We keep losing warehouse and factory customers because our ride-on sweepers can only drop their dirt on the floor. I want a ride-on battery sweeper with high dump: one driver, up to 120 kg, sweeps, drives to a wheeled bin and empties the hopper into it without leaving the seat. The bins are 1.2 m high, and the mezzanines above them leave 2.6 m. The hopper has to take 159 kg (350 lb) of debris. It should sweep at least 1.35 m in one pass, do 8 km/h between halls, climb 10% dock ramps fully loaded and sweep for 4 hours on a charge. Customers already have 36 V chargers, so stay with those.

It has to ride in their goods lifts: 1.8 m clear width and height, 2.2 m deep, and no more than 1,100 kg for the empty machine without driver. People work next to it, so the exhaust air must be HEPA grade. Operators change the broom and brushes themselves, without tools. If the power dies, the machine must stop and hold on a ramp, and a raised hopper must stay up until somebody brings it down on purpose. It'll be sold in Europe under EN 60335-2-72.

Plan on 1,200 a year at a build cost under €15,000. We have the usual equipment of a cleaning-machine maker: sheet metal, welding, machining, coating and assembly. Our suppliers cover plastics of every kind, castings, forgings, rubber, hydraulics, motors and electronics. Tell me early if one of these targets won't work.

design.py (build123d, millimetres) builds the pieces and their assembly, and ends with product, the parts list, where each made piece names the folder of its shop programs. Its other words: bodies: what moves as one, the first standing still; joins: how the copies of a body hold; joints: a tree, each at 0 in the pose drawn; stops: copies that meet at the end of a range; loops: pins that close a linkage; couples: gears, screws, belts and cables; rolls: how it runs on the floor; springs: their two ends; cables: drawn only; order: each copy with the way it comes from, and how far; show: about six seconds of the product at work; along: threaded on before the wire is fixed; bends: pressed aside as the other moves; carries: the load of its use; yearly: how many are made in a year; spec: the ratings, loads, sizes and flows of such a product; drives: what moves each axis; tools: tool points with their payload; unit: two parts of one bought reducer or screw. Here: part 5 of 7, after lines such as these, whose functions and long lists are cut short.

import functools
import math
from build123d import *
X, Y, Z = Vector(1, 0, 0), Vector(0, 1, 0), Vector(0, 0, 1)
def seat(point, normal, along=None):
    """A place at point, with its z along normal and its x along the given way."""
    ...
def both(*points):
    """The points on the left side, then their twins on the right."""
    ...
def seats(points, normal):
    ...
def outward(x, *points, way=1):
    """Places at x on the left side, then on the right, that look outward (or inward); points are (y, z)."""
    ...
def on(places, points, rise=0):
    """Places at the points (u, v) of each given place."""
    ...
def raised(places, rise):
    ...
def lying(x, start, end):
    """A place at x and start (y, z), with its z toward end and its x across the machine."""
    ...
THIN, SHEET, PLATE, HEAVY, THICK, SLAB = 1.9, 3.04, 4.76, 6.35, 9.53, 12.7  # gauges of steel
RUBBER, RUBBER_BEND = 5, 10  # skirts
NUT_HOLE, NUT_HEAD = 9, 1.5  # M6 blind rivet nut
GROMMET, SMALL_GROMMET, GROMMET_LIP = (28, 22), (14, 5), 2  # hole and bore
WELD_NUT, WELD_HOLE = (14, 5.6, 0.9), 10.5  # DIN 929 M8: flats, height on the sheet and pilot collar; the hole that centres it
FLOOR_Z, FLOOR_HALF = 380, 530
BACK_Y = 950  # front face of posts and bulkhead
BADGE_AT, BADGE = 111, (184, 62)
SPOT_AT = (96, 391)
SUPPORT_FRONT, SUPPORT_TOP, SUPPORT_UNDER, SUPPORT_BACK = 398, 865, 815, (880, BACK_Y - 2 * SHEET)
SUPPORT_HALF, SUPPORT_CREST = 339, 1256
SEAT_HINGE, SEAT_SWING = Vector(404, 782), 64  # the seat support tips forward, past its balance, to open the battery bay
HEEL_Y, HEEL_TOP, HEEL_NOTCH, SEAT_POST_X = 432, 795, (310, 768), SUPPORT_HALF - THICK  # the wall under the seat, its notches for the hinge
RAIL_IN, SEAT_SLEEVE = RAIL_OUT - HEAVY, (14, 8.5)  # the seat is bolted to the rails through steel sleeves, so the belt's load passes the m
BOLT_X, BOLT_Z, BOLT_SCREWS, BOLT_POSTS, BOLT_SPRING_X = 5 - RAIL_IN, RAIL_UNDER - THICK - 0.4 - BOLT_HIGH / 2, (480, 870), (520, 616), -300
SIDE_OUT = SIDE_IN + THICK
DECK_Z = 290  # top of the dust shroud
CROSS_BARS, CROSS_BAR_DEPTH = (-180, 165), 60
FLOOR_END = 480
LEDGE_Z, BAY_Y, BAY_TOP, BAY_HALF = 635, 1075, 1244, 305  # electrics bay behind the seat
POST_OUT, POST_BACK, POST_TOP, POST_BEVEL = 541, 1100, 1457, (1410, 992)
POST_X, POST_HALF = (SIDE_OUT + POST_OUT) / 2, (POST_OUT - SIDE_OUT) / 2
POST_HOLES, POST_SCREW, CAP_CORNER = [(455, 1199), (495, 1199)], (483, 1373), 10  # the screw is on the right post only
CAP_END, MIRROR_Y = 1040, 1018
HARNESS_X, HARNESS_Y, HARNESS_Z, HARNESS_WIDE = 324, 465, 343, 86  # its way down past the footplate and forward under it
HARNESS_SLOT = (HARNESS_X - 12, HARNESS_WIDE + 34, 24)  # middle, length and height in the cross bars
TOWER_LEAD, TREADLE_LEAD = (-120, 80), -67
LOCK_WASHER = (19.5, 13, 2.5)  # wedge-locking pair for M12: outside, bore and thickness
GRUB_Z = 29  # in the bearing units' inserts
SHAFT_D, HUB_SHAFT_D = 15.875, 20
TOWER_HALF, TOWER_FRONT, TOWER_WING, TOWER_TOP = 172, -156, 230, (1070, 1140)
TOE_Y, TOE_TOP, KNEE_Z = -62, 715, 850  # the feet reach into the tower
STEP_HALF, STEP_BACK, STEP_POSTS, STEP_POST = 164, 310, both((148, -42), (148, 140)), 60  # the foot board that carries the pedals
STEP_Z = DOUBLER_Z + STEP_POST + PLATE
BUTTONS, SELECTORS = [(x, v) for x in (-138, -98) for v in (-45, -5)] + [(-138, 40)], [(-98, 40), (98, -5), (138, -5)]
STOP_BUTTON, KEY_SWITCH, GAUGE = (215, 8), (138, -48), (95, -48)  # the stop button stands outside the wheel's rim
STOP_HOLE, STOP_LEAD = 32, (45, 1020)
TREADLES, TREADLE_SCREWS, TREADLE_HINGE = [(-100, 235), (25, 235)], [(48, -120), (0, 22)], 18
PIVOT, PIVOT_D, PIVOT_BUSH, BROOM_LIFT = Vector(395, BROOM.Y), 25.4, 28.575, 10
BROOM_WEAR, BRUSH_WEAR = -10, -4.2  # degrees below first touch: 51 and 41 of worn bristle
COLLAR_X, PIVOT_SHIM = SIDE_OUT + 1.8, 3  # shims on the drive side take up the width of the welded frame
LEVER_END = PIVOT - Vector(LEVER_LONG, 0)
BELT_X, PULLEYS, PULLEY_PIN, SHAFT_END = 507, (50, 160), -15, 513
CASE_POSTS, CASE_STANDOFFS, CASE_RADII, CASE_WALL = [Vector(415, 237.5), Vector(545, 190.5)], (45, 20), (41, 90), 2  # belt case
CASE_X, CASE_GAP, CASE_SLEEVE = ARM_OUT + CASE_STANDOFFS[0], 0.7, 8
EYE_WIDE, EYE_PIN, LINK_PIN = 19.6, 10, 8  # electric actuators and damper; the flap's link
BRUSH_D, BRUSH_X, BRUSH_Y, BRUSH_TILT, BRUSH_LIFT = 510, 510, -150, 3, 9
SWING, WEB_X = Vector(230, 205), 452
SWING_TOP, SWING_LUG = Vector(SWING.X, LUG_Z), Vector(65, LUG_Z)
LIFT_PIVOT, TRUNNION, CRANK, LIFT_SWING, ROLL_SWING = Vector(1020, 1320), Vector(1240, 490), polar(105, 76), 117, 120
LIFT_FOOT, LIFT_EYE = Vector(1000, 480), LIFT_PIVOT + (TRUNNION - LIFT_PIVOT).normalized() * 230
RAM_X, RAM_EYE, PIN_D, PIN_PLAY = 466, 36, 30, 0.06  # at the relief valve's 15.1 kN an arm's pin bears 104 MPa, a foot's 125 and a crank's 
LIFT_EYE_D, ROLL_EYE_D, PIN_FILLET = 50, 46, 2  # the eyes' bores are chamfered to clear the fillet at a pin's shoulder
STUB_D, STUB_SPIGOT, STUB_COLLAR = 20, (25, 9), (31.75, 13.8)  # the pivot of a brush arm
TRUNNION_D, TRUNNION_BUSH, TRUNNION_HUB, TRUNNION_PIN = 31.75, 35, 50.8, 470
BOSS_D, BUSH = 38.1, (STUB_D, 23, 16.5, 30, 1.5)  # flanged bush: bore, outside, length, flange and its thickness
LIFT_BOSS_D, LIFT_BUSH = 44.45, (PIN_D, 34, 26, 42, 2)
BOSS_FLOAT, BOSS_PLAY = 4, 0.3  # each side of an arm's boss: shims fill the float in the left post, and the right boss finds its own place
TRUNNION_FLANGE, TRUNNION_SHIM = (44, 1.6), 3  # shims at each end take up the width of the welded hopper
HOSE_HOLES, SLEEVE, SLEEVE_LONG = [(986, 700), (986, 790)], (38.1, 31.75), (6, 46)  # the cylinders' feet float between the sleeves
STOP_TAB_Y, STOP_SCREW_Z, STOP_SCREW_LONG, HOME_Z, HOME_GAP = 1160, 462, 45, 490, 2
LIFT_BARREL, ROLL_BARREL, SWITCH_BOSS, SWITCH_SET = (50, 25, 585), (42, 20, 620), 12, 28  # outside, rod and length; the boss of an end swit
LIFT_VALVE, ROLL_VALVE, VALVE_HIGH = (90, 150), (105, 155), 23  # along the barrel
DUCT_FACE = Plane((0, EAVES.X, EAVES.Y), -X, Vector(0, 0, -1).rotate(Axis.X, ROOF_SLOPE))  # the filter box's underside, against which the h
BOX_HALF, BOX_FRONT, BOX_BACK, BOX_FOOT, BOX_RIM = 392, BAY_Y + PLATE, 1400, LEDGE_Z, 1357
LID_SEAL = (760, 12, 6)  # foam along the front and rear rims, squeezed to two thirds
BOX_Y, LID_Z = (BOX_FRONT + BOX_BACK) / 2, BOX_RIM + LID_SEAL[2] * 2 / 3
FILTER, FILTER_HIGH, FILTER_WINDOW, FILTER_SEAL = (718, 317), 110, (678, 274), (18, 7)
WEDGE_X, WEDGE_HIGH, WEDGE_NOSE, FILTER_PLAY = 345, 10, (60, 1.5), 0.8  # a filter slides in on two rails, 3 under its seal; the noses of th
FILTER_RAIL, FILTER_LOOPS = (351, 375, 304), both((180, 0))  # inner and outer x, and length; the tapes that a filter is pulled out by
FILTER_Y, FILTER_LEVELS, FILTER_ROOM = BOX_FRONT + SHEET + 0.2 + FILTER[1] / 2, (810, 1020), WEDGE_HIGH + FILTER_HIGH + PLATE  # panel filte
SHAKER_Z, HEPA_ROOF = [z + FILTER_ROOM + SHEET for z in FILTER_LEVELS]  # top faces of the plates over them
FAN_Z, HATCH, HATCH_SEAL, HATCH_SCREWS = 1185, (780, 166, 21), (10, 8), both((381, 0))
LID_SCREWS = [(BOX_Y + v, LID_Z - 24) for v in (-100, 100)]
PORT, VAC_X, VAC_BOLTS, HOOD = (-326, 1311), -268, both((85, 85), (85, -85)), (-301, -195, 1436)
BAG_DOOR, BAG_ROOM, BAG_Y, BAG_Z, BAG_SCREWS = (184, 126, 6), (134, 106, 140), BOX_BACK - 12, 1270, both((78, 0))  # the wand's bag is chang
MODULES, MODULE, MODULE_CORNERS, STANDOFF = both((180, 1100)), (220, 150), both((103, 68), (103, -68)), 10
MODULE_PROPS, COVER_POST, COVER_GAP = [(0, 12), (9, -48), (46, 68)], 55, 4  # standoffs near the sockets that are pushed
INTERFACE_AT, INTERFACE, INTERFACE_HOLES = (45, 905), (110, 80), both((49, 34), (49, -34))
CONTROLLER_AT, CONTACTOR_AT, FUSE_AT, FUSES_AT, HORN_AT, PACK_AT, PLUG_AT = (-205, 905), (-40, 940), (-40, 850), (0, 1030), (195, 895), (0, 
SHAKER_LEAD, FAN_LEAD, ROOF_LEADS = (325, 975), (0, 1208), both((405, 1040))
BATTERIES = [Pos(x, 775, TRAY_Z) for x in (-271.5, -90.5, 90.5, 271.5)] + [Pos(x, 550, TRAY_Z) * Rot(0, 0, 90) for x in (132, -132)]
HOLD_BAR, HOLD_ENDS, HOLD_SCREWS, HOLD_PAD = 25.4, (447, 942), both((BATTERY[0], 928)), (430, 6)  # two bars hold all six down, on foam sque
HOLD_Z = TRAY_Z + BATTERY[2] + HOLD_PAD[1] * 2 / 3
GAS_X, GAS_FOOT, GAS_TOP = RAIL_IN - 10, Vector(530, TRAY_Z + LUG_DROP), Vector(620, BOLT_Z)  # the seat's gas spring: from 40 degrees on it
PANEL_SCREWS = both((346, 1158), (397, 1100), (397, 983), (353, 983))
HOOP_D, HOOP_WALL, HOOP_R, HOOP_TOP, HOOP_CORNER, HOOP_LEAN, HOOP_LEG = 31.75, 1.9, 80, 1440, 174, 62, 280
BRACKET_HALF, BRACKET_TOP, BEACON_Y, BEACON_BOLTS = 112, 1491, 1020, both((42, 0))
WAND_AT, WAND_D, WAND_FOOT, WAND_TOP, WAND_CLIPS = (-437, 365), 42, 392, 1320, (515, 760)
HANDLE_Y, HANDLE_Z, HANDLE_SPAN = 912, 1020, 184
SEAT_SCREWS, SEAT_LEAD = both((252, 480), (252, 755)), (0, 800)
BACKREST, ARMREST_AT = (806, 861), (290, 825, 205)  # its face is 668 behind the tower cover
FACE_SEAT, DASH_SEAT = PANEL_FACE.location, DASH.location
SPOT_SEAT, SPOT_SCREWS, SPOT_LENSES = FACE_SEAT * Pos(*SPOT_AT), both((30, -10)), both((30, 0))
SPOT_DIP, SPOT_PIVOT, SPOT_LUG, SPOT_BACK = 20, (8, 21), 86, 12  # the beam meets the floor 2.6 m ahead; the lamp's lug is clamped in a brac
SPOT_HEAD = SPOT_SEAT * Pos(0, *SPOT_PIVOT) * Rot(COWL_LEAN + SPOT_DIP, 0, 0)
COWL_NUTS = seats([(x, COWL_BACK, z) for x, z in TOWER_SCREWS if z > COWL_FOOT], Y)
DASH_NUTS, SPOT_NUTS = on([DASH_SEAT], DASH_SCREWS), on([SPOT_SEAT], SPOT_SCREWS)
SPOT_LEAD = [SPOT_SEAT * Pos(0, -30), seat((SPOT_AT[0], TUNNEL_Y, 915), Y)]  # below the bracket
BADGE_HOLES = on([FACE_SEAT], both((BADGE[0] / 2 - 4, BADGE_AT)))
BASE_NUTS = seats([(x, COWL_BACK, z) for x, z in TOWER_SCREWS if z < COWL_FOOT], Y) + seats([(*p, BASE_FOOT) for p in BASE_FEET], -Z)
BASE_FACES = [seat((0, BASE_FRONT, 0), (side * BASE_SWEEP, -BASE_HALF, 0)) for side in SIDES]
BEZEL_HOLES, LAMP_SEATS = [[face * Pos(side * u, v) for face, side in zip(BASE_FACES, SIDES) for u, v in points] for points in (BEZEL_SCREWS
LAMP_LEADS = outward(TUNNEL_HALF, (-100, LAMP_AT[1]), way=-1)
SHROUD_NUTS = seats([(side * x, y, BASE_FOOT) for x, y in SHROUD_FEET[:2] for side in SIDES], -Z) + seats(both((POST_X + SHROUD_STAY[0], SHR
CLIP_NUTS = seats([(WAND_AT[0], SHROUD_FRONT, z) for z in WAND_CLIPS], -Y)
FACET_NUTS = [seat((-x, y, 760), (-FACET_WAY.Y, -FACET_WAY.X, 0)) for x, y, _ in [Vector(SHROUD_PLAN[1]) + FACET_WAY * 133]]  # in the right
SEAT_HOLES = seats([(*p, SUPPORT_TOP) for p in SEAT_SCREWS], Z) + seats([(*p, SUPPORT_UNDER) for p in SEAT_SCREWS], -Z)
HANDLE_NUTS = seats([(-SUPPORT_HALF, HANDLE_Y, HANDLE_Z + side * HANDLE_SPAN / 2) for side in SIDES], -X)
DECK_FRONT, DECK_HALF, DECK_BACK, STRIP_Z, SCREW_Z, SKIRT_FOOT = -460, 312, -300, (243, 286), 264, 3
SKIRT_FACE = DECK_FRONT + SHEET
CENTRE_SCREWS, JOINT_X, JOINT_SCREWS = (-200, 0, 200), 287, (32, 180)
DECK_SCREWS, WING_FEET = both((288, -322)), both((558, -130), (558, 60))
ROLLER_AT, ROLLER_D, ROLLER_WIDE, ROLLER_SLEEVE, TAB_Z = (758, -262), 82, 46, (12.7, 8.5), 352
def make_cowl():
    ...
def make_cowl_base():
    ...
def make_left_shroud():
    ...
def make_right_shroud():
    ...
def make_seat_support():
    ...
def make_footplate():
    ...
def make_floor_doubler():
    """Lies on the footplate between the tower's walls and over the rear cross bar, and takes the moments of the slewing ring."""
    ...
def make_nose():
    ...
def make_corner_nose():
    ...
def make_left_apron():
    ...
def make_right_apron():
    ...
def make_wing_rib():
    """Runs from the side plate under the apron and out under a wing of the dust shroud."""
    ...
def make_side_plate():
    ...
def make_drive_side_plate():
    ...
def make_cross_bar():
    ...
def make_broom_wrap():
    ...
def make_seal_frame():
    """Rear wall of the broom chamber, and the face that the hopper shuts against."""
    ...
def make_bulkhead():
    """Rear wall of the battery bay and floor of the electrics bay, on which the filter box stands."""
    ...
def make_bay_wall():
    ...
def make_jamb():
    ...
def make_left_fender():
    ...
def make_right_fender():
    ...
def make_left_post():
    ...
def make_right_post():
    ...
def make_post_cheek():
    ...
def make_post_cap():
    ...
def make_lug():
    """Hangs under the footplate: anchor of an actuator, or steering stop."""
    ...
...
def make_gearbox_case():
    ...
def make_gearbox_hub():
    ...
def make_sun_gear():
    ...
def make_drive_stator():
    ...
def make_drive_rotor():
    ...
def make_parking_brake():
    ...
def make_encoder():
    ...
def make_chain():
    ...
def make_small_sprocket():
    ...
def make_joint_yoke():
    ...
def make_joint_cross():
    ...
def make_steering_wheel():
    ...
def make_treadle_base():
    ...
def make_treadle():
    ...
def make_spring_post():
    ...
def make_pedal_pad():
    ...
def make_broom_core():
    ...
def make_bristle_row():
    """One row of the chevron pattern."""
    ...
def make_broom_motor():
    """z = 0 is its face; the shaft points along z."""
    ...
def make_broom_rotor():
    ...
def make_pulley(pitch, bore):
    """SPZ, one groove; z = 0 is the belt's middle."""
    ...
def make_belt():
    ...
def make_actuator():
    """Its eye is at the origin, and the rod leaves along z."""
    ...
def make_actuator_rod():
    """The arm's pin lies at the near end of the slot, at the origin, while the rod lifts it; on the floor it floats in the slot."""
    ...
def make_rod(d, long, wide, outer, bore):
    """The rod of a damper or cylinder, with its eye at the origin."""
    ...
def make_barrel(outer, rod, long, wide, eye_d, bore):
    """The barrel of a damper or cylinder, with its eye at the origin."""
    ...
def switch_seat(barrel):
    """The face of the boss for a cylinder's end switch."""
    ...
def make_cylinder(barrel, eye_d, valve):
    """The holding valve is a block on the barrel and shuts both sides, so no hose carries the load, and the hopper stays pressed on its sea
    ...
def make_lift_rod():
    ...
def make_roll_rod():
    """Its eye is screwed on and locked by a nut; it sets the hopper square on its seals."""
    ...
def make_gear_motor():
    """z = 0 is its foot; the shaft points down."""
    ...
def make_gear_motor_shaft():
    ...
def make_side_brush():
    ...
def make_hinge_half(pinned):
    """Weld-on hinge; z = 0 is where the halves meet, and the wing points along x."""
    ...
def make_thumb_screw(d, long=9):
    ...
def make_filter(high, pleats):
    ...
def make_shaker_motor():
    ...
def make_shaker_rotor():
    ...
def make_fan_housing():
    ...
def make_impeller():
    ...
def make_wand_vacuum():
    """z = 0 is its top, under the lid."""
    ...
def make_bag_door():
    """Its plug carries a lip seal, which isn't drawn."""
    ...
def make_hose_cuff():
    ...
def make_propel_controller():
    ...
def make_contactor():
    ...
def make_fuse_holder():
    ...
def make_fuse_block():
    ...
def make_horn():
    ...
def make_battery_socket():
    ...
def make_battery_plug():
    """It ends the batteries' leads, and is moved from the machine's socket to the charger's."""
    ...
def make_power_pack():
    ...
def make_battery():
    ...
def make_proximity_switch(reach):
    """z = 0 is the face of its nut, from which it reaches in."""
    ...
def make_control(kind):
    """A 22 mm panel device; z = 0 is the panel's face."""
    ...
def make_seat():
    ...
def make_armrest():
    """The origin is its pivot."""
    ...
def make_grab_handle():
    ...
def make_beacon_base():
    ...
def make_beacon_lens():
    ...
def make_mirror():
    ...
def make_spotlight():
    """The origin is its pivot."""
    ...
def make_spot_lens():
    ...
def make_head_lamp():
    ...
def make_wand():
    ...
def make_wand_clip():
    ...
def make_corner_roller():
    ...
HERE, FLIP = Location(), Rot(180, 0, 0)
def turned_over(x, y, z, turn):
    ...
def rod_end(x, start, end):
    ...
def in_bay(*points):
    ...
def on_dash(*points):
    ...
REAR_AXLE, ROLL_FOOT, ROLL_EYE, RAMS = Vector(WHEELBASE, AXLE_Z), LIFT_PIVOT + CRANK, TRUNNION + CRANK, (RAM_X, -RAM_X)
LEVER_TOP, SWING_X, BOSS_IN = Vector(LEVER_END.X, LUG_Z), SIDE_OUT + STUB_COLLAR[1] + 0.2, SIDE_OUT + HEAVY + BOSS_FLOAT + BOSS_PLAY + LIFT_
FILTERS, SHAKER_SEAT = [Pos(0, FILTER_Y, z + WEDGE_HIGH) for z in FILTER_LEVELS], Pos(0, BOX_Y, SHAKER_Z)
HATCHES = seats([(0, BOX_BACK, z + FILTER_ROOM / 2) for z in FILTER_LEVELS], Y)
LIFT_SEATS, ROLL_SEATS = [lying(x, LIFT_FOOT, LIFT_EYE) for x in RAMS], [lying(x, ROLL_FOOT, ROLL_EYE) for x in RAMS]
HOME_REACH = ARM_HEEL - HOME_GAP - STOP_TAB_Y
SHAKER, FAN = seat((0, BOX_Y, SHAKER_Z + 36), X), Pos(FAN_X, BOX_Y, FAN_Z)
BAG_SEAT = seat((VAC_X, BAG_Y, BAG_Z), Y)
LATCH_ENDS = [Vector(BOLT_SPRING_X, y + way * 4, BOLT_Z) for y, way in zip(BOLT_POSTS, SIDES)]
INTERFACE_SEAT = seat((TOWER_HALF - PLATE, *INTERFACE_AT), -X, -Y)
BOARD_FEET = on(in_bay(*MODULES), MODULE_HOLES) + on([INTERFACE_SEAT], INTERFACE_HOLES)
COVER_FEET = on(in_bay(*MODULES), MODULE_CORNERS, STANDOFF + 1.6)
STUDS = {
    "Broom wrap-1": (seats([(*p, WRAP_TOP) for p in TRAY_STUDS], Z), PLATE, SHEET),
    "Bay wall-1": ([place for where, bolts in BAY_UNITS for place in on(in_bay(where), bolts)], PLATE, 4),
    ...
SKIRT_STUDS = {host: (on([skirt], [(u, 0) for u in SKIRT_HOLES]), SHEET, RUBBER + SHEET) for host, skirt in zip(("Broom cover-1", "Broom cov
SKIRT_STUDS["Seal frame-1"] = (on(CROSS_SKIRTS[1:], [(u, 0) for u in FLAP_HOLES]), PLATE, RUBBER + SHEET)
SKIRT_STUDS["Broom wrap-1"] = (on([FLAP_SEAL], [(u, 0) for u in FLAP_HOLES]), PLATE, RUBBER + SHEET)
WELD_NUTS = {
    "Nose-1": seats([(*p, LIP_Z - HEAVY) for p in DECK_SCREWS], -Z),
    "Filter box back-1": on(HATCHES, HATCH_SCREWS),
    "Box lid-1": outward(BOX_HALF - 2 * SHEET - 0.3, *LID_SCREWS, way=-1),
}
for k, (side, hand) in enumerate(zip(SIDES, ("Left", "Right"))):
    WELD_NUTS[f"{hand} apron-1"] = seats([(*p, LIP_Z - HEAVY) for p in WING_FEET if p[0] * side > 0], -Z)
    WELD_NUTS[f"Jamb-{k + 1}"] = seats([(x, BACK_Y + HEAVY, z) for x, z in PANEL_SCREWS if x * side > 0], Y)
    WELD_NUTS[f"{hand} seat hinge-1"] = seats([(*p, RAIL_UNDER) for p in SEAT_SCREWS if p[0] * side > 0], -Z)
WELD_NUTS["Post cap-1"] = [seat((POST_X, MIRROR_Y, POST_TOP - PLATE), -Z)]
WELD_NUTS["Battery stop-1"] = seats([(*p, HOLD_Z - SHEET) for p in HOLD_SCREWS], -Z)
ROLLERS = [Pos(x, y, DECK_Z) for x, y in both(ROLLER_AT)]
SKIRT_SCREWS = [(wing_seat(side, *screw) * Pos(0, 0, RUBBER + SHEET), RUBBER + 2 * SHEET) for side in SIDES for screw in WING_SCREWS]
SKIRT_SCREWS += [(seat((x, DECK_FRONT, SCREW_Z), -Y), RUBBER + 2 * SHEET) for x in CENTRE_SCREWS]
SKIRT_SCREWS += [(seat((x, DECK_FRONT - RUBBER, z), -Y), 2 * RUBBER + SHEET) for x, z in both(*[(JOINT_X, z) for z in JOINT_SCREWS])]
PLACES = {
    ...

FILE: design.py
    "Up switch": [place * switch_seat(LIFT_BARREL) for place in LIFT_SEATS],
    "Level switch": [place * switch_seat(ROLL_BARREL) for place in ROLL_SEATS],
    "Power pack": in_bay(PACK_AT),
    # filter box
    "Filter box": [HERE],
    "Filter box back": [HERE],
    "Filter shelf": [Pos(0, BOX_Y, z) for z in (*FILTER_LEVELS, HEPA_ROOF)],
    "Filter rail": [Pos(*p) for z in FILTER_LEVELS for p in both((sum(FILTER_RAIL[:2]) / 2, BOX_Y, z))],
    "Filter guide": [Pos(*p) for z in FILTER_LEVELS for p in both((FILTER[0] / 2 + FILTER_PLAY + SHEET / 2, BOX_Y, z + PLATE))],
    "Shaker frame": [SHAKER_SEAT],
    "Shaker bar": raised([SHAKER_SEAT], -SHEET),
    "Fan plate": [Pos(0, BOX_Y, FAN_Z)],
    "Duct seal": [DUCT_FACE.location],
    "Filter seal": [Pos(0, BOX_Y, z + FILTER_ROOM - FILTER_SEAL[1]) for z in FILTER_LEVELS],
    "Filter hatch": raised(HATCHES, WELD_NUT[1]),
    "Filter wedge": [Pos(*p) for z in FILTER_LEVELS for p in both((WEDGE_X, BOX_BACK + WELD_NUT[1], z))],
    "Hatch seal": raised(HATCHES, WELD_NUT[1] - HATCH_SEAL[1]),
    "Hatch screw": on(HATCHES, HATCH_SCREWS, WELD_NUT[1] + SHEET),
    "Pre-filter": FILTERS[:1],
    "Panel filter": raised(FILTERS[:1], 10),
    "HEPA filter": FILTERS[1:],
    "Shaker motor": [SHAKER_SEAT],
    "Shaker rotor": [SHAKER],
    "Shaker weight": raised([SHAKER], 50),
    "Weight screw": [SHAKER * Pos(0, 12, 50 + SLAB / 2) * Rot(-90, 0, 0)],
    "Fan housing": [FAN],
    "Impeller": [FAN],
    "Box lid": [HERE],
    "Lid seal": [Pos(0, y, LID_Z) for y in (BOX_FRONT + LID_SEAL[1] / 2, BOX_BACK - LID_SEAL[1] / 2)],
    "Exhaust hood": [HERE],
    "Lid screw": outward(BOX_HALF, *LID_SCREWS),
    "Wand vacuum": [Pos(VAC_X, BOX_Y, LID_Z)],
    "Bag door": [BAG_SEAT],
    "Bag screw": on([BAG_SEAT], BAG_SCREWS, BAG_DOOR[2]),
    "Vacuum screw": on([Pos(VAC_X, BOX_Y, LID_Z)], VAC_BOLTS, SHEET),
    "Hose cuff": [seat((PORT[0], BOX_FRONT, PORT[1]), -Y)],
    # electrics
    "Grommet": [seat((*TOWER_LEAD, FLOOR_Z), Z)] + outward(SIDE_OUT, *HOSE_HOLES, way=-1),
    "Roof grommet": seats([(*p, BAY_TOP) for p in ROOF_LEADS], Z),
    "Tower grommet": outward(TOWER_HALF, STOP_LEAD)[:1],
    "Fan grommet": in_bay(FAN_LEAD),
    "Shaker grommet": in_bay(SHAKER_LEAD),
    "Pedal grommet": seats([(x, y + TREADLE_LEAD, STEP_Z - PLATE) for x, y in TREADLES], -Z),
    "Lamp grommet": outward(TOWER_HALF, tuple(LAMP_LEADS[0].position)[1:]) + [seat((SPOT_AT[0], TOWER_FRONT, SPOT_LEAD[1].position.Z), -Y)],
    "Beacon grommet": [seat((0, BEACON_Y, BRACKET_TOP - SHEET), -Z)],
    "Slot liner": seats(both((HARNESS_SLOT[0], CROSS_BARS[1] + THICK / 2, HARNESS_Z)), Y),
    "Edge trim": [Pos(x, y, FLOOR_Z) for x, y in both((HARNESS_X, FLOOR_END))],
    "Battery": BATTERIES,
    "Hold-down bar": [Pos(x, 0, HOLD_Z + HOLD_BAR / 2) for x, _ in HOLD_SCREWS],
    "Hold-down pad": [seat((x, sum(HOLD_ENDS) / 2 - 10, HOLD_Z), Z, Y) for x, _ in HOLD_SCREWS],
    "Hold-down bolt": seats([(*p, HOLD_Z + HOLD_BAR) for p in HOLD_SCREWS], Z),
    "Propel controller": in_bay(CONTROLLER_AT),
    "Contactor": in_bay(CONTACTOR_AT),
    "Fuse holder": in_bay(FUSE_AT),
    "Fuse block": in_bay(FUSES_AT),
    "Horn": in_bay(HORN_AT),
    "Battery socket": in_bay(PLUG_AT),
    "Battery plug": in_bay(PLUG_AT),
    "Power module": raised(in_bay(*MODULES), STANDOFF),
    "Interface board": raised([INTERFACE_SEAT], STANDOFF),
    "Standoff": BOARD_FEET,

    "Board screw": on(in_bay(*MODULES), MODULE_PROPS, STANDOFF + 1.6) + on([INTERFACE_SEAT], INTERFACE_HOLES, STANDOFF + 1.6),
    "Cover post": COVER_FEET,
    "Module cover": raised(in_bay(*MODULES), STANDOFF + 1.6 + COVER_POST),
    "Module cover screw": raised(COVER_FEET, COVER_POST + THIN),
    "Dash panel": raised([DASH_SEAT], NUT_HEAD),
    "Push button": on_dash(*BUTTONS),
    "Selector": on_dash(*SELECTORS),
    "Stop button": on_dash(STOP_BUTTON),
    "Key switch": on_dash(KEY_SWITCH),
    "Gauge": on_dash(GAUGE),
    "Control nut": [p * FLIP for p in raised(on_dash(*BUTTONS, *SELECTORS, STOP_BUTTON, KEY_SWITCH, GAUGE), -SHEET)],
    # bodywork
    "Cowl": [HERE],
    "Cowl base": [HERE],
    "Left shroud": [HERE],
    "Right shroud": [HERE],
    "Seat support": [HERE],
    "Left seat hinge": [HERE],
    "Right seat hinge": [HERE],
    "Seat pivot screw": outward(SEAT_POST_X - 10, SEAT_HINGE, way=-1),
    "Latch bolt": [Pos(BOLT_X, 0, 0)],
    "Latch screw": seats([(10 - RAIL_IN, y, BOLT_Z) for y in BOLT_SCREWS], X),
    "Latch post": seats([(x, y, BOLT_Z) for x, y in zip((BOLT_X + THICK / 2, -RAIL_IN), BOLT_POSTS)], X),
    "Latch spring": [seat(LATCH_ENDS[0], Y)],
    "Gas spring": [lying(GAS_X, GAS_TOP, GAS_FOOT)],
    "Gas spring rod": [rod_end(GAS_X, GAS_TOP, GAS_FOOT)],
    "Gas spring screw": [seat((GAS_X + way * 10, p.X, p.Y), X * way) for way, p in ((-1, GAS_TOP), (1, GAS_FOOT))],
    "Tower cover": [HERE],
    "Cowl nut": COWL_NUTS + DASH_NUTS + SPOT_NUTS,
    "Base nut": BASE_NUTS,
    "Shroud nut": SHROUD_NUTS + CLIP_NUTS + FACET_NUTS,
    "Support nut": HANDLE_NUTS,
    "Tower screw": [place * Pos(0, 0, NUT_HEAD + PLATE + THIN * (place.position.Z > KNEE_Z)) for place in COWL_NUTS + BASE_NUTS[:2]],
    "Dash screw": raised(DASH_NUTS, NUT_HEAD + SHEET),
    "Base screw": raised(BASE_NUTS[2:], NUT_HEAD + HEAVY),
    "Shroud screw": raised(SHROUD_NUTS, NUT_HEAD + HEAVY),
    "Seat screw": raised(SEAT_HOLES[:4], 4),
    "Seat sleeve": [Pos(*p, SUPPORT_UNDER) for p in SEAT_SCREWS],
    "Handle screw": raised(HANDLE_NUTS, NUT_HEAD + 6),
    "Clip screw": raised(CLIP_NUTS, NUT_HEAD + 6),
    "Facet screw": raised(FACET_NUTS, NUT_HEAD),
    "Post screw": [seat((-POST_SCREW[0], BACK_Y, POST_SCREW[1]), -Y)],
    "Spot screw": raised(SPOT_NUTS, NUT_HEAD + SHEET),
    "Back panel": [Pos(0, BACK_Y, 0)],
    "Hoop": [Pos(0, BACK_Y + HOOP_D / 2, HOOP_TOP)],
    "Beacon bracket": [HERE],
    "Panel screw": seats([(x, BACK_Y - SHEET, z) for x, z in PANEL_SCREWS], -Y),
    "Beacon base": [Pos(0, BEACON_Y, BRACKET_TOP)],
    "Beacon lens": [Pos(0, BEACON_Y, BRACKET_TOP)],
    "Beacon screw": seats([(u, BEACON_Y, BRACKET_TOP - SHEET) for u, _ in BEACON_BOLTS], -Z),
    "Mirror": [Pos(POST_X, MIRROR_Y, POST_TOP)],
    "Seat": [Pos(0, 0, SUPPORT_TOP)],
    "Armrest": [Pos(x, y, SUPPORT_TOP + z) for x, y, z in both(ARMREST_AT)],
    "Grab handle": [seat((-SUPPORT_HALF - NUT_HEAD, HANDLE_Y, HANDLE_Z), -X)],
    "Spotlight": [SPOT_HEAD],
    "Spot bracket": [SPOT_SEAT],
    "Aim screw": [SPOT_HEAD * place for place in outward(SPOT_LUG / 2 + SHEET, (0, 0))],
    "Spot lens": on([SPOT_HEAD], SPOT_LENSES, SPOT_BACK + 24),
    "Badge": [FACE_SEAT * Pos(0, BADGE_AT)],
    "Badge screw": raised(BADGE_HOLES, 3),
    "Lamp bezel": [face * Pos(0, 0, THIN / 2) * Rot(0, 180 * k, 0) for k, face in enumerate(BASE_FACES)],
    "Bezel screw": raised(BEZEL_HOLES, THIN),
    "Head lamp": raised(LAMP_SEATS, THIN),
    "Wand": [Pos(*WAND_AT, WAND_FOOT)],
    "Wand clip": CLIP_NUTS,
    # dust shroud
    "Centre deck": [HERE],
    "Left wing": [HERE],
    "Right wing": [HERE],
    "Left roller arm": [HERE],
    "Right roller arm": [HERE],
    "Roller tab": [Pos(x, y, TAB_Z) * Rot(0, 0, 180 * (x < 0)) for x, y in both(ROLLER_AT)],
    "Roller sleeve": ROLLERS,
    "Corner roller": ROLLERS,
    "Roller bolt": raised(ROLLERS, TAB_Z + PLATE - DECK_Z),
    "Roller nut": [p * FLIP for p in raised(ROLLERS, -SHEET)],
    "Centre skirt": [Pos(0, SKIRT_FACE, 0)],
    "Left skirt": [HERE],
    "Right skirt": [HERE],
    "Front clamp strip": turned_over(0, 0, SCREW_Z, (0, 180, 0)),
    "Side clamp strip": turned_over(0, 0, SCREW_Z, (0, 180, 0)),
    "Backing strip": [seat((0, SKIRT_FACE + RUBBER, SCREW_Z), Y)],
    "Joint strip": seats(both((JOINT_X, SKIRT_FACE - RUBBER, 0)), -Y),
    "Skirt screw": [place for place, _ in SKIRT_SCREWS],
    "Skirt nut": [place * Pos(0, 0, -grip) * FLIP for place, grip in SKIRT_SCREWS],
    "Deck screw": seats([(*p, DECK_Z) for p in DECK_SCREWS + WING_FEET], Z),
}


def copies(name, piece):
    return [place * piece for place in PLACES[name]]


if __name__ == "__main__":
    assembly = Compound(children=[
        *copies("Footplate", make_footplate()),  # Footplate
        *copies("Floor doubler", make_floor_doubler()),  # Floor doubler
        *copies("Nose", make_nose()),  # Nose
        *copies("Corner nose", make_corner_nose()),  # Corner nose
        *copies("Left apron", make_left_apron()),  # Left apron
        *copies("Right apron", make_right_apron()),  # Right apron
        *copies("Wing rib", make_wing_rib()),  # Wing rib
        *copies("Side plate", make_side_plate()),  # Side plate
        *copies("Drive side plate", make_drive_side_plate()),  # Drive side plate
        *copies("Cross bar", make_cross_bar()),  # Cross bar
        *copies("Broom wrap", make_broom_wrap()),  # Broom wrap
        *copies("Seal frame", make_seal_frame()),  # Seal frame
        *copies("Bulkhead", make_bulkhead()),  # Bulkhead
        *copies("Bay wall", make_bay_wall()),  # Bay wall
        *copies("Jamb", make_jamb()),  # Jamb
        *copies("Seat rest", make_seat_rest()),  # Seat rest
        *copies("Left fender", make_left_fender()),  # Left fender
        *copies("Right fender", make_right_fender()),  # Right fender
        *copies("Left post", make_left_post()),  # Left post
        *copies("Right post", make_right_post()),  # Right post
        *copies("Post cheek", make_post_cheek()),  # Post cheek
        *copies("Post cap", make_post_cap()),  # Post cap
        *copies("Lug", make_lug()),  # Lug
        *copies("Stop tab", make_stop_tab()),  # Stop tab
        *copies("Heel panel", make_heel_panel()),  # Heel panel
        *copies("Seat post", make_seat_post()),  # Seat post
        *copies("Tower", make_tower()),  # Tower
        *copies("Bearing shelf", make_bearing_shelf()),  # Bearing shelf
        *copies("Stub axle", make_stub_axle()),  # Stub axle
        *copies("Axle doubler", make_axle_doubler()),  # Axle doubler
        *copies("Stub pin", make_stub_pin()),  # Stub pin
        *copies("Clinch stud", make_clinch_stud(18)),  # Clinch stud
        *copies("Stud nut", make_lock_nut(6)),  # Stud nut
        *copies("Skirt stud", make_clinch_stud(20)),  # Skirt stud
        *copies("Strip nut", make_lock_nut(6)),  # Strip nut
        *copies("Weld nut", make_weld_nut()),  # Weld nut
        *copies("Battery tray", make_battery_tray()),  # Battery tray
        *copies("Battery frame", make_battery_frame()),  # Battery frame
        *copies("Battery stop", make_battery_stop()),  # Battery stop
        *copies("Gas spring lug", make_lug()),  # Gas spring lug
        *copies("Floor mat", make_floor_mat()),  # Floor mat
        *copies("Wheel hub", make_wheel_hub()),  # Wheel hub
        *copies("Hub spacer", make_hub_spacer()),  # Hub spacer
        *copies("Axle washer", make_axle_washer()),  # Axle washer
        *copies("Axle lock washer", make_tube(*LOCK_WASHER)),  # Axle lock washer
        *copies("Axle bolt", make_hex_bolt(12, 25)),  # Axle bolt
        *copies("Wheel bearing outer", make_wheel_bearing(True)),  # Wheel bearing outer
        *copies("Wheel bearing inner", make_wheel_bearing(False)),  # Wheel bearing inner
        *copies("Tyre", make_tyre()),  # Tyre
        *copies("Wheel disc", make_wheel_disc()),  # Wheel disc
        *copies("Wheel lock washer", make_tube(*LOCK_WASHER)),  # Wheel lock washer
        *copies("Wheel bolt", make_hex_bolt(12, 25)),  # Wheel bolt
        *copies("Carrier top", make_carrier_top()),  # Carrier top
        *copies("Carrier leg", make_carrier_leg()),  # Carrier leg
        *copies("Carrier gusset", make_carrier_gusset()),  # Carrier gusset
        *copies("Slewing spacer", make_slewing_spacer()),  # Slewing spacer
        *copies("Chain wheel", make_chain_wheel()),  # Chain wheel
        *copies("Slewing outer", make_slewing_outer()),  # Slewing outer
        *copies("Slewing inner", make_slewing_inner()),  # Slewing inner
        *copies("Slewing screw", make_cap_screw(8, 35)),  # Slewing screw
        *copies("Carrier screw", make_cap_screw(8, 55)),  # Carrier screw
        *copies("Gearbox case", make_gearbox_case()),  # Gearbox case
        *copies("Gearbox hub", make_gearbox_hub()),  # Gearbox hub
        *copies("Sun gear", make_sun_gear()),  # Sun gear
        *copies("Drive stator", make_drive_stator()),  # Drive stator
        *copies("Drive rotor", make_drive_rotor()),  # Drive rotor
        *copies("Drive screw", make_cap_screw(8, 40)),  # Drive screw
        *copies("Parking brake", make_parking_brake()),  # Parking brake
        *copies("Brake screw", make_cap_screw(5, 45)),  # Brake screw
        *copies("Encoder", make_encoder()),  # Encoder
        *copies("Encoder screw", make_cap_screw(3, 8)),  # Encoder screw
        *copies("Steering bearing", make_bearing_unit()),  # Steering bearing
        *copies("Steering bearing insert", make_bearing_insert(SHAFT_D)),  # Steering bearing insert
        *copies("Steering bearing screw", make_cap_screw(10, 30)),  # Steering bearing screw
        *copies("Steering bearing nut", make_lock_nut(10)),  # Steering bearing nut
        *copies("Grub screw", make_set_screw(5, 6)),  # Grub screw
        *copies("Steering shaft", make_steering_shaft()),  # Steering shaft
        *copies("Steering column", make_steering_column()),  # Steering column
        *copies("Small sprocket", make_small_sprocket()),  # Small sprocket
        *copies("Chain", make_chain()),  # Chain
        *copies("Joint yoke", make_joint_yoke()),  # Joint yoke
        *copies("Joint cross", make_joint_cross()),  # Joint cross
        *copies("Sprocket pin", make_spring_pin(5, 28)),  # Sprocket pin
        *copies("Joint pin", make_spring_pin(5, 32)),  # Joint pin
        *copies("Steering wheel pin", make_spring_pin(5, 50)),  # Steering wheel pin
        *copies("Steering wheel", make_steering_wheel()),  # Steering wheel
        *copies("Foot board", make_foot_board()),  # Foot board
        *copies("Board post", make_standoff(6, 10, STEP_POST, 9)),  # Board post
        *copies("Board post screw", make_button_screw(6, 16)),  # Board post screw
        *copies("Treadle base", make_treadle_base()),  # Treadle base
        *copies("Treadle", make_treadle()),  # Treadle
        *copies("Treadle screw", make_button_screw(6, 12)),  # Treadle screw
        *copies("Pivot shaft", make_pivot_shaft()),  # Pivot shaft
        *copies("Pivot bush", make_bush(PIVOT_D, PIVOT_BUSH, 11.1, 38, 1.6)),  # Pivot bush
        *copies("Pivot shim", make_tube(38, PIVOT_D + 0.3, PIVOT_SHIM)),  # Pivot shim
        *copies("Pivot collar", make_pivot_collar()),  # Pivot collar
        *copies("Idler arm", make_idler_arm()),  # Idler arm
        *copies("Drive arm", make_drive_arm()),  # Drive arm
        *copies("Broom lever", make_broom_lever()),  # Broom lever
        *copies("Collar pin", make_spring_pin(8, 45)),  # Collar pin
        *copies("Idler pin", make_detent_pin(45)),  # Idler pin
        *copies("Broom bearing", make_bearing_unit()),  # Broom bearing
        *copies("Broom bearing insert", make_bearing_insert(HUB_SHAFT_D)),  # Broom bearing insert
        *copies("Broom bearing screw", make_cap_screw(10, 25)),  # Broom bearing screw
        *copies("Broom hub", make_broom_hub()),  # Broom hub
        *copies("Broom core", make_broom_core()),  # Broom core
        *copies("Bristle row", make_bristle_row()),  # Bristle row
        *copies("Broom motor", make_broom_motor()),  # Broom motor
        *copies("Broom rotor", make_broom_rotor()),  # Broom rotor
        *copies("Broom motor screw", make_hex_bolt(6, 20, 14.2)),  # Broom motor screw
        *copies("Motor pulley", make_pulley(PULLEYS[0], 16)),  # Motor pulley
        *copies("Broom pulley", make_pulley(PULLEYS[1], HUB_SHAFT_D)),  # Broom pulley
        *copies("Pulley pin", make_spring_pin(6, 36)),  # Pulley pin
        *copies("Belt", make_belt()),  # Belt
        *copies("Belt plate", make_belt_plate()),  # Belt plate
        *copies("Belt guard", make_belt_guard()),  # Belt guard
        *copies("Plate standoff", make_standoff(6, 10, CASE_STANDOFFS[0], 9)),  # Plate standoff
        *copies("Guard standoff", make_standoff(6, 10, CASE_STANDOFFS[1], 9)),  # Guard standoff
        *copies("Guard sleeve", make_tube(CASE_SLEEVE, 6.2, CASE_WALL)),  # Guard sleeve
        *copies("Guard screw", make_button_screw(6, 10, 13.6)),  # Guard screw
        *copies("Actuator", make_actuator()),  # Actuator
        *copies("Actuator rod", make_actuator_rod()),  # Actuator rod
        *copies("Damper", make_barrel(22, 8, 120, EYE_WIDE, 20, EYE_PIN + 0.05)),  # Damper
        *copies("Damper rod", make_rod(8, 100, EYE_WIDE, 20, EYE_PIN + 0.05)),  # Damper rod
        *copies("Eye screw", make_shoulder_screw(10, 20, 13)),  # Eye screw
        *copies("Eye nut", make_hex_nut(8)),  # Eye nut
        *copies("Broom cover", make_broom_cover()),  # Broom cover
        *copies("Broom cover screw", make_button_screw(8, 12)),  # Broom cover screw
        *copies("Cover knob", make_thumb_screw(8, 12)),  # Cover knob
        *copies("Side skirt", make_side_skirt()),  # Side skirt
        *copies("Side skirt strip", make_side_skirt_strip()),  # Side skirt strip
        *copies("Cross skirt", make_cross_skirt()),  # Cross skirt
        *copies("Flap seal", make_flap_seal()),  # Flap seal
        *copies("Cross skirt strip", make_cross_skirt_strip()),  # Cross skirt strip
        *copies("Cross skirt screw", make_button_screw(6, 20)),  # Cross skirt screw
        *copies("Flap bar", make_flap_bar()),  # Flap bar
        *copies("Flap lever", make_flap_lever()),  # Flap lever
        *copies("Flap screw", make_shoulder_screw(10, 10, 13)),  # Flap screw
        *copies("Flap float screw", make_shoulder_screw(10, 16, 13)),  # Flap float screw
        *copies("Flap link", make_flap_link()),  # Flap link
        *copies("Flap pedal", make_flap_pedal()),  # Flap pedal
        *copies("Pedal screw", make_shoulder_screw(10, 10, 13)),  # Pedal screw
        *copies("Link screw", make_shoulder_screw(8, 10, 9)),  # Link screw
        *copies("Spring post", make_spring_post()),  # Spring post
        *copies("Pedal spring", make_pedal_spring()),  # Pedal spring
        *copies("Pedal pad", make_pedal_pad()),  # Pedal pad
        *copies("Broom door", make_broom_door()),  # Broom door
        *copies("Hinge pin", make_hinge_half(True)),  # Hinge pin
        *copies("Hinge socket", make_hinge_half(False)),  # Hinge socket
        *copies("Door knob", make_thumb_screw(6)),  # Door knob
        *copies("Left brush arm", make_left_brush_arm()),  # Left brush arm
        *copies("Right brush arm", make_right_brush_arm()),  # Right brush arm
        *copies("Brush arm boss", make_brush_arm_boss()),  # Brush arm boss
        *copies("Brush arm bush", make_bush(*BUSH)),  # Brush arm bush
        *copies("Stub clip", make_circlip(STUB_D)),  # Stub clip
        *copies("Gear motor", make_gear_motor()),  # Gear motor
        *copies("Gear motor shaft", make_gear_motor_shaft()),  # Gear motor shaft
        *copies("Gear motor screw", make_cap_screw(6, 16)),  # Gear motor screw
        *copies("Side brush", make_side_brush()),  # Side brush
        *copies("Brush pin", make_detent_pin(40)),  # Brush pin
        *copies("Hopper pan", make_hopper_pan()),  # Hopper pan
        *copies("Hopper roof", make_hopper_roof()),  # Hopper roof
        *copies("Hopper side", make_hopper_side()),  # Hopper side
        *copies("Hopper hub", make_hopper_hub()),  # Hopper hub
        *copies("Hopper crank", make_hopper_crank()),  # Hopper crank
        *copies("Crank pin", make_crank_pin()),  # Crank pin
        *copies("Trunnion bush", make_bush(TRUNNION_D, TRUNNION_BUSH, 32, *TRUNNION_FLANGE)),  # Trunnion bush
        *copies("Trunnion shim", make_tube(TRUNNION_FLANGE[0], TRUNNION_D + 0.25, TRUNNION_SHIM)),  # Trunnion shim
        *copies("Trunnion shaft", make_trunnion_shaft()),  # Trunnion shaft
        *copies("Lift arm", make_lift_arm()),  # Lift arm
        *copies("Lift arm boss", make_lift_arm_boss()),  # Lift arm boss
        *copies("Arm pin", make_arm_pin()),  # Arm pin
        *copies("Eye clip", make_circlip(PIN_D)),  # Eye clip
        *copies("Tip stop", make_tip_stop()),  # Tip stop
        *copies("Trunnion socket", make_trunnion_socket()),  # Trunnion socket
        *copies("Trunnion pin", make_spring_pin(10, 50)),  # Trunnion pin
        *copies("Lift arm bush", make_bush(*LIFT_BUSH)),  # Lift arm bush
        *copies("Boss shim", make_tube(LIFT_BUSH[3], PIN_D + 0.1, BOSS_FLOAT)),  # Boss shim
        *copies("Lift cylinder", make_cylinder(LIFT_BARREL, LIFT_EYE_D, LIFT_VALVE)),  # Lift cylinder
        *copies("Lift rod", make_lift_rod()),  # Lift rod
        *copies("Roll cylinder", make_cylinder(ROLL_BARREL, ROLL_EYE_D, ROLL_VALVE)),  # Roll cylinder
        *copies("Roll rod", make_roll_rod()),  # Roll rod
        *copies("Post pin", make_post_pin()),  # Post pin
        *copies("Pin flag", make_pin_flag()),  # Pin flag
        *copies("Flag screw", make_button_screw(6, 12)),  # Flag screw
        *copies("Short sleeve", make_short_sleeve()),  # Short sleeve
        *copies("Long sleeve", make_long_sleeve()),  # Long sleeve
        *copies("Hopper prop", make_hopper_prop()),  # Hopper prop
        *copies("Prop block", make_prop_block()),  # Prop block
        *copies("Prop pin", make_detent_pin(35)),  # Prop pin
        *copies("Hopper seal", make_hopper_seal()),  # Hopper seal
        *copies("Stop screw", make_hex_bolt(10, STOP_SCREW_LONG)),  # Stop screw
        *copies("Stop nut", make_hex_nut(10)),  # Stop nut
        *copies("Home switch", make_proximity_switch(HOME_REACH)),  # Home switch
        *copies("Up switch", make_proximity_switch(SWITCH_BOSS - 1)),  # Up switch
        *copies("Level switch", make_proximity_switch(SWITCH_BOSS - 1)),  # Level switch
        *copies("Power pack", make_power_pack()),  # Power pack
        *copies("Filter box", make_filter_box()),  # Filter box
        *copies("Filter box back", make_filter_box_back()),  # Filter box back
        *copies("Filter shelf", make_filter_shelf()),  # Filter shelf
        *copies("Filter rail", make_filter_rail()),  # Filter rail
        *copies("Filter guide", make_filter_guide()),  # Filter guide
        *copies("Shaker frame", make_shaker_frame()),  # Shaker frame
        *copies("Shaker bar", make_shaker_bar()),  # Shaker bar
        *copies("Fan plate", make_fan_plate()),  # Fan plate
        *copies("Duct seal", make_duct_seal()),  # Duct seal
        *copies("Filter seal", make_filter_seal()),  # Filter seal
        *copies("Filter hatch", make_filter_hatch()),  # Filter hatch
        *copies("Filter wedge", make_filter_wedge()),  # Filter wedge
        *copies("Hatch seal", make_hatch_seal()),  # Hatch seal
        *copies("Hatch screw", make_thumb_screw(8)),  # Hatch screw
        *copies("Pre-filter", make_filter(10, 12)),  # Pre-filter
        *copies("Panel filter", make_filter(FILTER_HIGH - 10, 16)),  # Panel filter
        *copies("HEPA filter", make_filter(FILTER_HIGH, 16)),  # HEPA filter
        *copies("Shaker motor", make_shaker_motor()),  # Shaker motor
        *copies("Shaker rotor", make_shaker_rotor()),  # Shaker rotor
        *copies("Shaker weight", make_shaker_weight()),  # Shaker weight
        *copies("Weight screw", make_set_screw(4, 8)),  # Weight screw
        *copies("Fan housing", make_fan_housing()),  # Fan housing
        *copies("Impeller", make_impeller()),  # Impeller
        *copies("Box lid", make_box_lid()),  # Box lid
        *copies("Lid seal", make_lid_seal()),  # Lid seal
        *copies("Exhaust hood", make_exhaust_hood()),  # Exhaust hood
        *copies("Lid screw", make_button_screw(8, 16)),  # Lid screw
        *copies("Wand vacuum", make_wand_vacuum()),  # Wand vacuum
        *copies("Bag door", make_bag_door()),  # Bag door
        *copies("Bag screw", make_thumb_screw(6, 16)),  # Bag screw
        *copies("Vacuum screw", make_button_screw(6, 10)),  # Vacuum screw
        *copies("Hose cuff", make_hose_cuff()),  # Hose cuff
        *copies("Grommet", make_grommet(GROMMET, HEAVY)),  # Grommet
        *copies("Roof grommet", make_grommet(GROMMET, PLATE)),  # Roof grommet
        *copies("Tower grommet", make_grommet(GROMMET, PLATE)),  # Tower grommet
        *copies("Fan grommet", make_grommet(GROMMET, PLATE + SHEET)),  # Fan grommet
        *copies("Shaker grommet", make_grommet(SMALL_GROMMET, PLATE + SHEET)),  # Shaker grommet
        *copies("Pedal grommet", make_grommet(SMALL_GROMMET, PLATE)),  # Pedal grommet
        *copies("Lamp grommet", make_grommet(SMALL_GROMMET, PLATE)),  # Lamp grommet
        *copies("Beacon grommet", make_grommet(SMALL_GROMMET, SHEET)),  # Beacon grommet
        *copies("Slot liner", make_slot_liner()),  # Slot liner
        *copies("Edge trim", make_edge_trim()),  # Edge trim
        *copies("Battery", make_battery()),  # Battery

        *copies("Hold-down bar", make_hold_down_bar()),  # Hold-down bar
        *copies("Hold-down pad", make_hold_down_pad()),  # Hold-down pad
        *copies("Hold-down bolt", make_hex_bolt(8, 40, 17)),  # Hold-down bolt
        *copies("Propel controller", make_propel_controller()),  # Propel controller
        *copies("Contactor", make_contactor()),  # Contactor
        *copies("Fuse holder", make_fuse_holder()),  # Fuse holder
        *copies("Fuse block", make_fuse_block()),  # Fuse block
        *copies("Horn", make_horn()),  # Horn
        *copies("Battery socket", make_battery_socket()),  # Battery socket
        *copies("Battery plug", make_battery_plug()),  # Battery plug
        *copies("Power module", make_power_module()),  # Power module
        *copies("Interface board", make_interface_board()),  # Interface board
        *copies("Standoff", make_standoff(4, 7, STANDOFF, 4.5)),  # Standoff
        *copies("Board screw", make_cap_screw(4, 6)),  # Board screw
        *copies("Cover post", make_standoff(4, 7, COVER_POST, 6)),  # Cover post
        *copies("Module cover", make_module_cover()),  # Module cover
        *copies("Module cover screw", make_cap_screw(4, 8)),  # Module cover screw
        *copies("Dash panel", make_dash_panel()),  # Dash panel
        *copies("Push button", make_control("button")),  # Push button
        *copies("Selector", make_control("selector")),  # Selector
        *copies("Stop button", make_control("stop")),  # Stop button
        *copies("Key switch", make_control("key")),  # Key switch
        *copies("Gauge", make_control("gauge")),  # Gauge
        *copies("Control nut", make_tube(29, 22, 6)),  # Control nut
        *copies("Cowl", make_cowl()),  # Cowl
        *copies("Cowl base", make_cowl_base()),  # Cowl base
        *copies("Left shroud", make_left_shroud()),  # Left shroud
        *copies("Right shroud", make_right_shroud()),  # Right shroud
        *copies("Seat support", make_seat_support()),  # Seat support
        *copies("Left seat hinge", make_left_seat_hinge()),  # Left seat hinge
        *copies("Right seat hinge", make_right_seat_hinge()),  # Right seat hinge
        *copies("Seat pivot screw", make_shoulder_screw(10, 10, 13)),  # Seat pivot screw
        *copies("Latch bolt", make_latch_bolt()),  # Latch bolt
        *copies("Latch screw", make_shoulder_screw(10, 10, 13)),  # Latch screw
        *copies("Latch post", make_spring_post()),  # Latch post
        *copies("Latch spring", make_latch_spring()),  # Latch spring
        *copies("Gas spring", make_barrel(19, 8, 290, EYE_WIDE, 20, EYE_PIN + 0.05)),  # Gas spring
        *copies("Gas spring rod", make_rod(8, 285, EYE_WIDE, 20, EYE_PIN + 0.05)),  # Gas spring rod
        *copies("Gas spring screw", make_shoulder_screw(10, 20, 13)),  # Gas spring screw
        *copies("Tower cover", make_tower_cover()),  # Tower cover
        *copies("Cowl nut", make_rivet_nut()),  # Cowl nut
        *copies("Base nut", make_rivet_nut()),  # Base nut
        *copies("Shroud nut", make_rivet_nut()),  # Shroud nut
        *copies("Support nut", make_rivet_nut()),  # Support nut
        *copies("Tower screw", make_button_screw(6, 25)),  # Tower screw
        *copies("Dash screw", make_button_screw(6, 25)),  # Dash screw
        *copies("Base screw", make_button_screw(6, 25)),  # Base screw
        *copies("Shroud screw", make_button_screw(6, 25)),  # Shroud screw
        *copies("Seat screw", make_cap_screw(8, 70)),  # Seat screw
        *copies("Seat sleeve", make_tube(*SEAT_SLEEVE, SUPPORT_TOP - SUPPORT_UNDER)),  # Seat sleeve
        *copies("Handle screw", make_button_screw(6, 25)),  # Handle screw
        *copies("Clip screw", make_button_screw(6, 25)),  # Clip screw
        *copies("Facet screw", make_button_screw(6, 20)),  # Facet screw
        *copies("Post screw", make_button_screw(6, 8)),  # Post screw
        *copies("Spot screw", make_button_screw(6, 25)),  # Spot screw
        *copies("Back panel", make_back_panel()),  # Back panel
        *copies("Hoop", make_hoop()),  # Hoop
        *copies("Beacon bracket", make_beacon_bracket()),  # Beacon bracket
        *copies("Panel screw", make_button_screw(8, 16, 17.8)),  # Panel screw
        *copies("Beacon base", make_beacon_base()),  # Beacon base
        *copies("Beacon lens", make_beacon_lens()),  # Beacon lens
        *copies("Beacon screw", make_button_screw(6, 16)),  # Beacon screw
        *copies("Mirror", make_mirror()),  # Mirror
        *copies("Seat", make_seat()),  # Seat
        *copies("Armrest", make_armrest()),  # Armrest
        *copies("Grab handle", make_grab_handle()),  # Grab handle
        *copies("Spotlight", make_spotlight()),  # Spotlight
        *copies("Spot bracket", make_spot_bracket()),  # Spot bracket
        *copies("Aim screw", make_button_screw(6, 12)),  # Aim screw
        *copies("Spot lens", make_spot_lens()),  # Spot lens
        *copies("Badge", make_badge()),  # Badge
        *copies("Badge screw", make_tapping_screw(2.2, 9.5)),  # Badge screw
        *copies("Lamp bezel", make_lamp_bezel()),  # Lamp bezel
        *copies("Bezel screw", make_tapping_screw(2.2, 9.5)),  # Bezel screw
        *copies("Head lamp", make_head_lamp()),  # Head lamp
        *copies("Wand", make_wand()),  # Wand
        *copies("Wand clip", make_wand_clip()),  # Wand clip
        *copies("Centre deck", make_centre_deck()),  # Centre deck
        *copies("Left wing", make_left_wing()),  # Left wing
        *copies("Right wing", make_right_wing()),  # Right wing
        *copies("Left roller arm", make_left_roller_arm()),  # Left roller arm
        *copies("Right roller arm", make_right_roller_arm()),  # Right roller arm
        *copies("Roller tab", make_roller_tab()),  # Roller tab
        *copies("Roller sleeve", make_roller_sleeve()),  # Roller sleeve
        *copies("Corner roller", make_corner_roller()),  # Corner roller
        *copies("Roller bolt", make_hex_bolt(8, 80)),  # Roller bolt
        *copies("Roller nut", make_lock_nut(8)),  # Roller nut
        *copies("Centre skirt", make_centre_skirt()),  # Centre skirt
        *copies("Left skirt", make_left_skirt()),  # Left skirt
        *copies("Right skirt", make_right_skirt()),  # Right skirt
        *copies("Front clamp strip", make_front_clamp_strip()),  # Front clamp strip
        *copies("Side clamp strip", make_side_clamp_strip()),  # Side clamp strip
        *copies("Backing strip", make_backing_strip()),  # Backing strip
        *copies("Joint strip", make_joint_strip()),  # Joint strip
        *copies("Skirt screw", make_button_screw(8, 25, 17.8)),  # Skirt screw
        *copies("Skirt nut", make_lock_nut(8)),  # Skirt nut
        *copies("Deck screw", make_button_screw(8, 16, 17.8)),  # Deck screw
    ])


# ---------------------------------------------------------------- the product


def every(*names):
    return [f"{name}-{k + 1}" for name in names for k in range(len(PLACES[name]))]


def nth(name, *numbers):
    return [f"{name}-{k}" for k in numbers]


def place_of(copy):
    name, _, number = copy.rpartition("-")
    return PLACES[name][int(number) - 1]


def of_side(side, *names):
    """The copies that stand on that side of the machine."""
    return [copy for copy in every(*names) if place_of(copy).position.X * side > 0]


def carried_by(name, *hosts):
    """The copies of a stud, of its nut or of a weld nut that belong to those pieces."""
    counts = {host: len(places if name == "Weld nut" else places[0]) for host, places in CARRIERS[name].items()}
    owners = [host for host, count in counts.items() for _ in range(count)]
    return [copy for copy, owner in zip(every(name), owners, strict=True) if owner in hosts]


def stud(d, grip, long, pitch=None):
    return [{"male": True, "d": d, "pitch": pitch or COARSE[d], "from": [0, 0, -grip], "to": [0, 0, -grip - long]}]


def tapped(d, points, z0, z1, pitch=None):
    return [{"male": False, "d": d, "pitch": pitch or COARSE[d], "from": [*p, z0], "to": [*p, z1]} for p in points]


def grub(bore):
    return [{"male": False, "d": 5, "pitch": COARSE[5], "from": [0, 14.1, GRUB_Z], "to": [0, bore / 2, GRUB_Z]}]


def switch_port(barrel):
    mouth = switch_seat(barrel).position
    return [{"male": False, "d": 12, "pitch": 1, "from": list(mouth), "to": list(mouth + Y * SWITCH_BOSS)}]


def bag_ports():
    return [{"male": False, "d": 6, "pitch": COARSE[6], "from": [u, BAG_Y - BOX_Y, BAG_Z - LID_Z], "to": [u, BAG_Y - BOX_Y - 14, BAG_Z - LID_Z]} for u, _ in BAG_SCREWS]


def joined(how, first, *others):
    return [[first, other, how] for group in others for other in ([group] if isinstance(group, str) else group)]


def paired(how, firsts, seconds):
    return [[a, b, how] for a, b in zip(firsts, seconds, strict=True)]


def point(x, p):
    return [x, p.X, p.Y]


def hinge(name, carrier, body, where, axis=X, **more):
    return {"name": name, "type": "hinge", "on": carrier, "moves": body, "at": list(where), "axis": list(axis), **more}


def ram(name, x, foot, eye_at, stroke, carrier="frame", **more):
    """The two joints of a cylinder or actuator: it swings on its carrier, and its rod slides."""
    return [hinge(f"{name} swing", carrier, f"{name} case", point(x, foot)), {"name": name, "type": "slide", "on": f"{name} case", "moves": f"{name} rod", "at": point(x, eye_at), "axis": point(0, (eye_at - foot).normalized()), "range": stroke, **more}]


def stroke(foot, eye_at, pivot, swing):
    """How far a rod runs out when its eye swings about the pivot."""
    return round((pivot + (eye_at - pivot).rotate(Axis.Z, swing) - foot).length - (eye_at - foot).length, 3)


def pin_loop(first, second, where, axis=X):
    return {"between": [first, second], "at": list(where), "axis": list(axis)}


def slot_loop(rod, arm, x, foot, eye_at):
    """The arm's pin floats in the slotted eye of an actuator's rod."""
    return pin_loop(rod, arm, point(x, eye_at)) | {"type": "slot", "along": point(0, (eye_at - foot).normalized())}


def put(copies, way, travel):
    return [{"put": [copies] if isinstance(copies, str) else copies, "from": list(way), "travel": travel}]


def each(copies, way, travel):
    return [step for copy in copies for step in put(copy, way, travel)]


def axial(copies, travel, way=1, then=()):
    """Each copy comes in along its own axis, after the moves in then; those with the same axis share a step."""
    steps = {}
    for copy in copies:
        steps.setdefault(tuple(round(v * way, 6) + 0 for v in Plane(place_of(copy)).z_dir), []).append(copy)
    return [step for axis, group in steps.items() for step in (along(group, Vector(axis) * travel, *then) if then else put(group, axis, travel))]


def along(copies, *path):
    return [{"put": [copies] if isinstance(copies, str) else copies, "path": [list(move) for move in path]}]


def aside(name, *steps):
    return [{"group": name, "steps": [step for part in steps for step in part]}]


def first(*copies):
    return [{"put": list(copies)}]


def cable(d, *corners, finish="black rubber", bend=3.5):
    """Corners are (x, y, z) on the frame, or (body, x, y, z); each is rounded to bend diameters."""
    bodies = [p[0] if isinstance(p, tuple) and len(p) == 4 else "frame" for p in corners]
    points = [Vector(*tuple(p)[-3:]) for p in corners]
    runs = [b - a for a, b in zip(points, points[1:])]
    reaches = [0, *[bend * d * math.tan(math.radians(a.get_angle(b)) / 2) for a, b in zip(runs, runs[1:])], 0]
    rooms = [min(1, 0.98 * run.length / max(a + b, 1e-9)) for run, a, b in zip(runs, reaches, reaches[1:])]
    reaches = [reach * min(a, b) for reach, a, b in zip(reaches, [1] + rooms, rooms + [1])]
    through = []
    for k, run in enumerate(runs):
        way = run.normalized()
        through += [[bodies[k], list(points[k] + way * reaches[k]), list(way)], [bodies[k + 1], list(points[k + 1] - way * reaches[k + 1]), list(way)]]
    return {"d": d, "finish": finish, "through": through}


CARRIERS = {"Clinch stud": STUDS, "Stud nut": STUDS, "Skirt stud": SKIRT_STUDS, "Strip nut": SKIRT_STUDS, "Weld nut": WELD_NUTS}
COARSE = {3: 0.5, 4: 0.7, 5: 0.8, 6: 1, 8: 1.25, 10: 1.5, 12: 1.75}
HANDS = ((1, "left", 1), (-1, "right", 2))  # side, its name, and the number of its copy
RAILS = every("Left seat hinge", "Right seat hinge")
ROLL_STROKE = stroke(ROLL_FOOT - LIFT_PIVOT, (TRUNNION - LIFT_PIVOT).rotate(Axis.Z, LIFT_SWING) + CRANK, (TRUNNION - LIFT_PIVOT).rotate(Axis.Z, LIFT_SWING), ROLL_SWING)
LIFT_STROKE = stroke(LIFT_FOOT, LIFT_EYE, LIFT_PIVOT, LIFT_SWING)
BROOM_STROKE = [stroke(LEVER_TOP, LEVER_END, PIVOT, swing) for swing in (BROOM_WEAR, BROOM_LIFT)]
BRUSH_STROKE = [stroke(SWING_LUG, SWING_TOP, SWING, -swing) for swing in (BRUSH_WEAR, BRUSH_LIFT)]

BROOM_UP = {"broom lift": BROOM_LIFT, "broom actuator": BROOM_STROKE[1]}
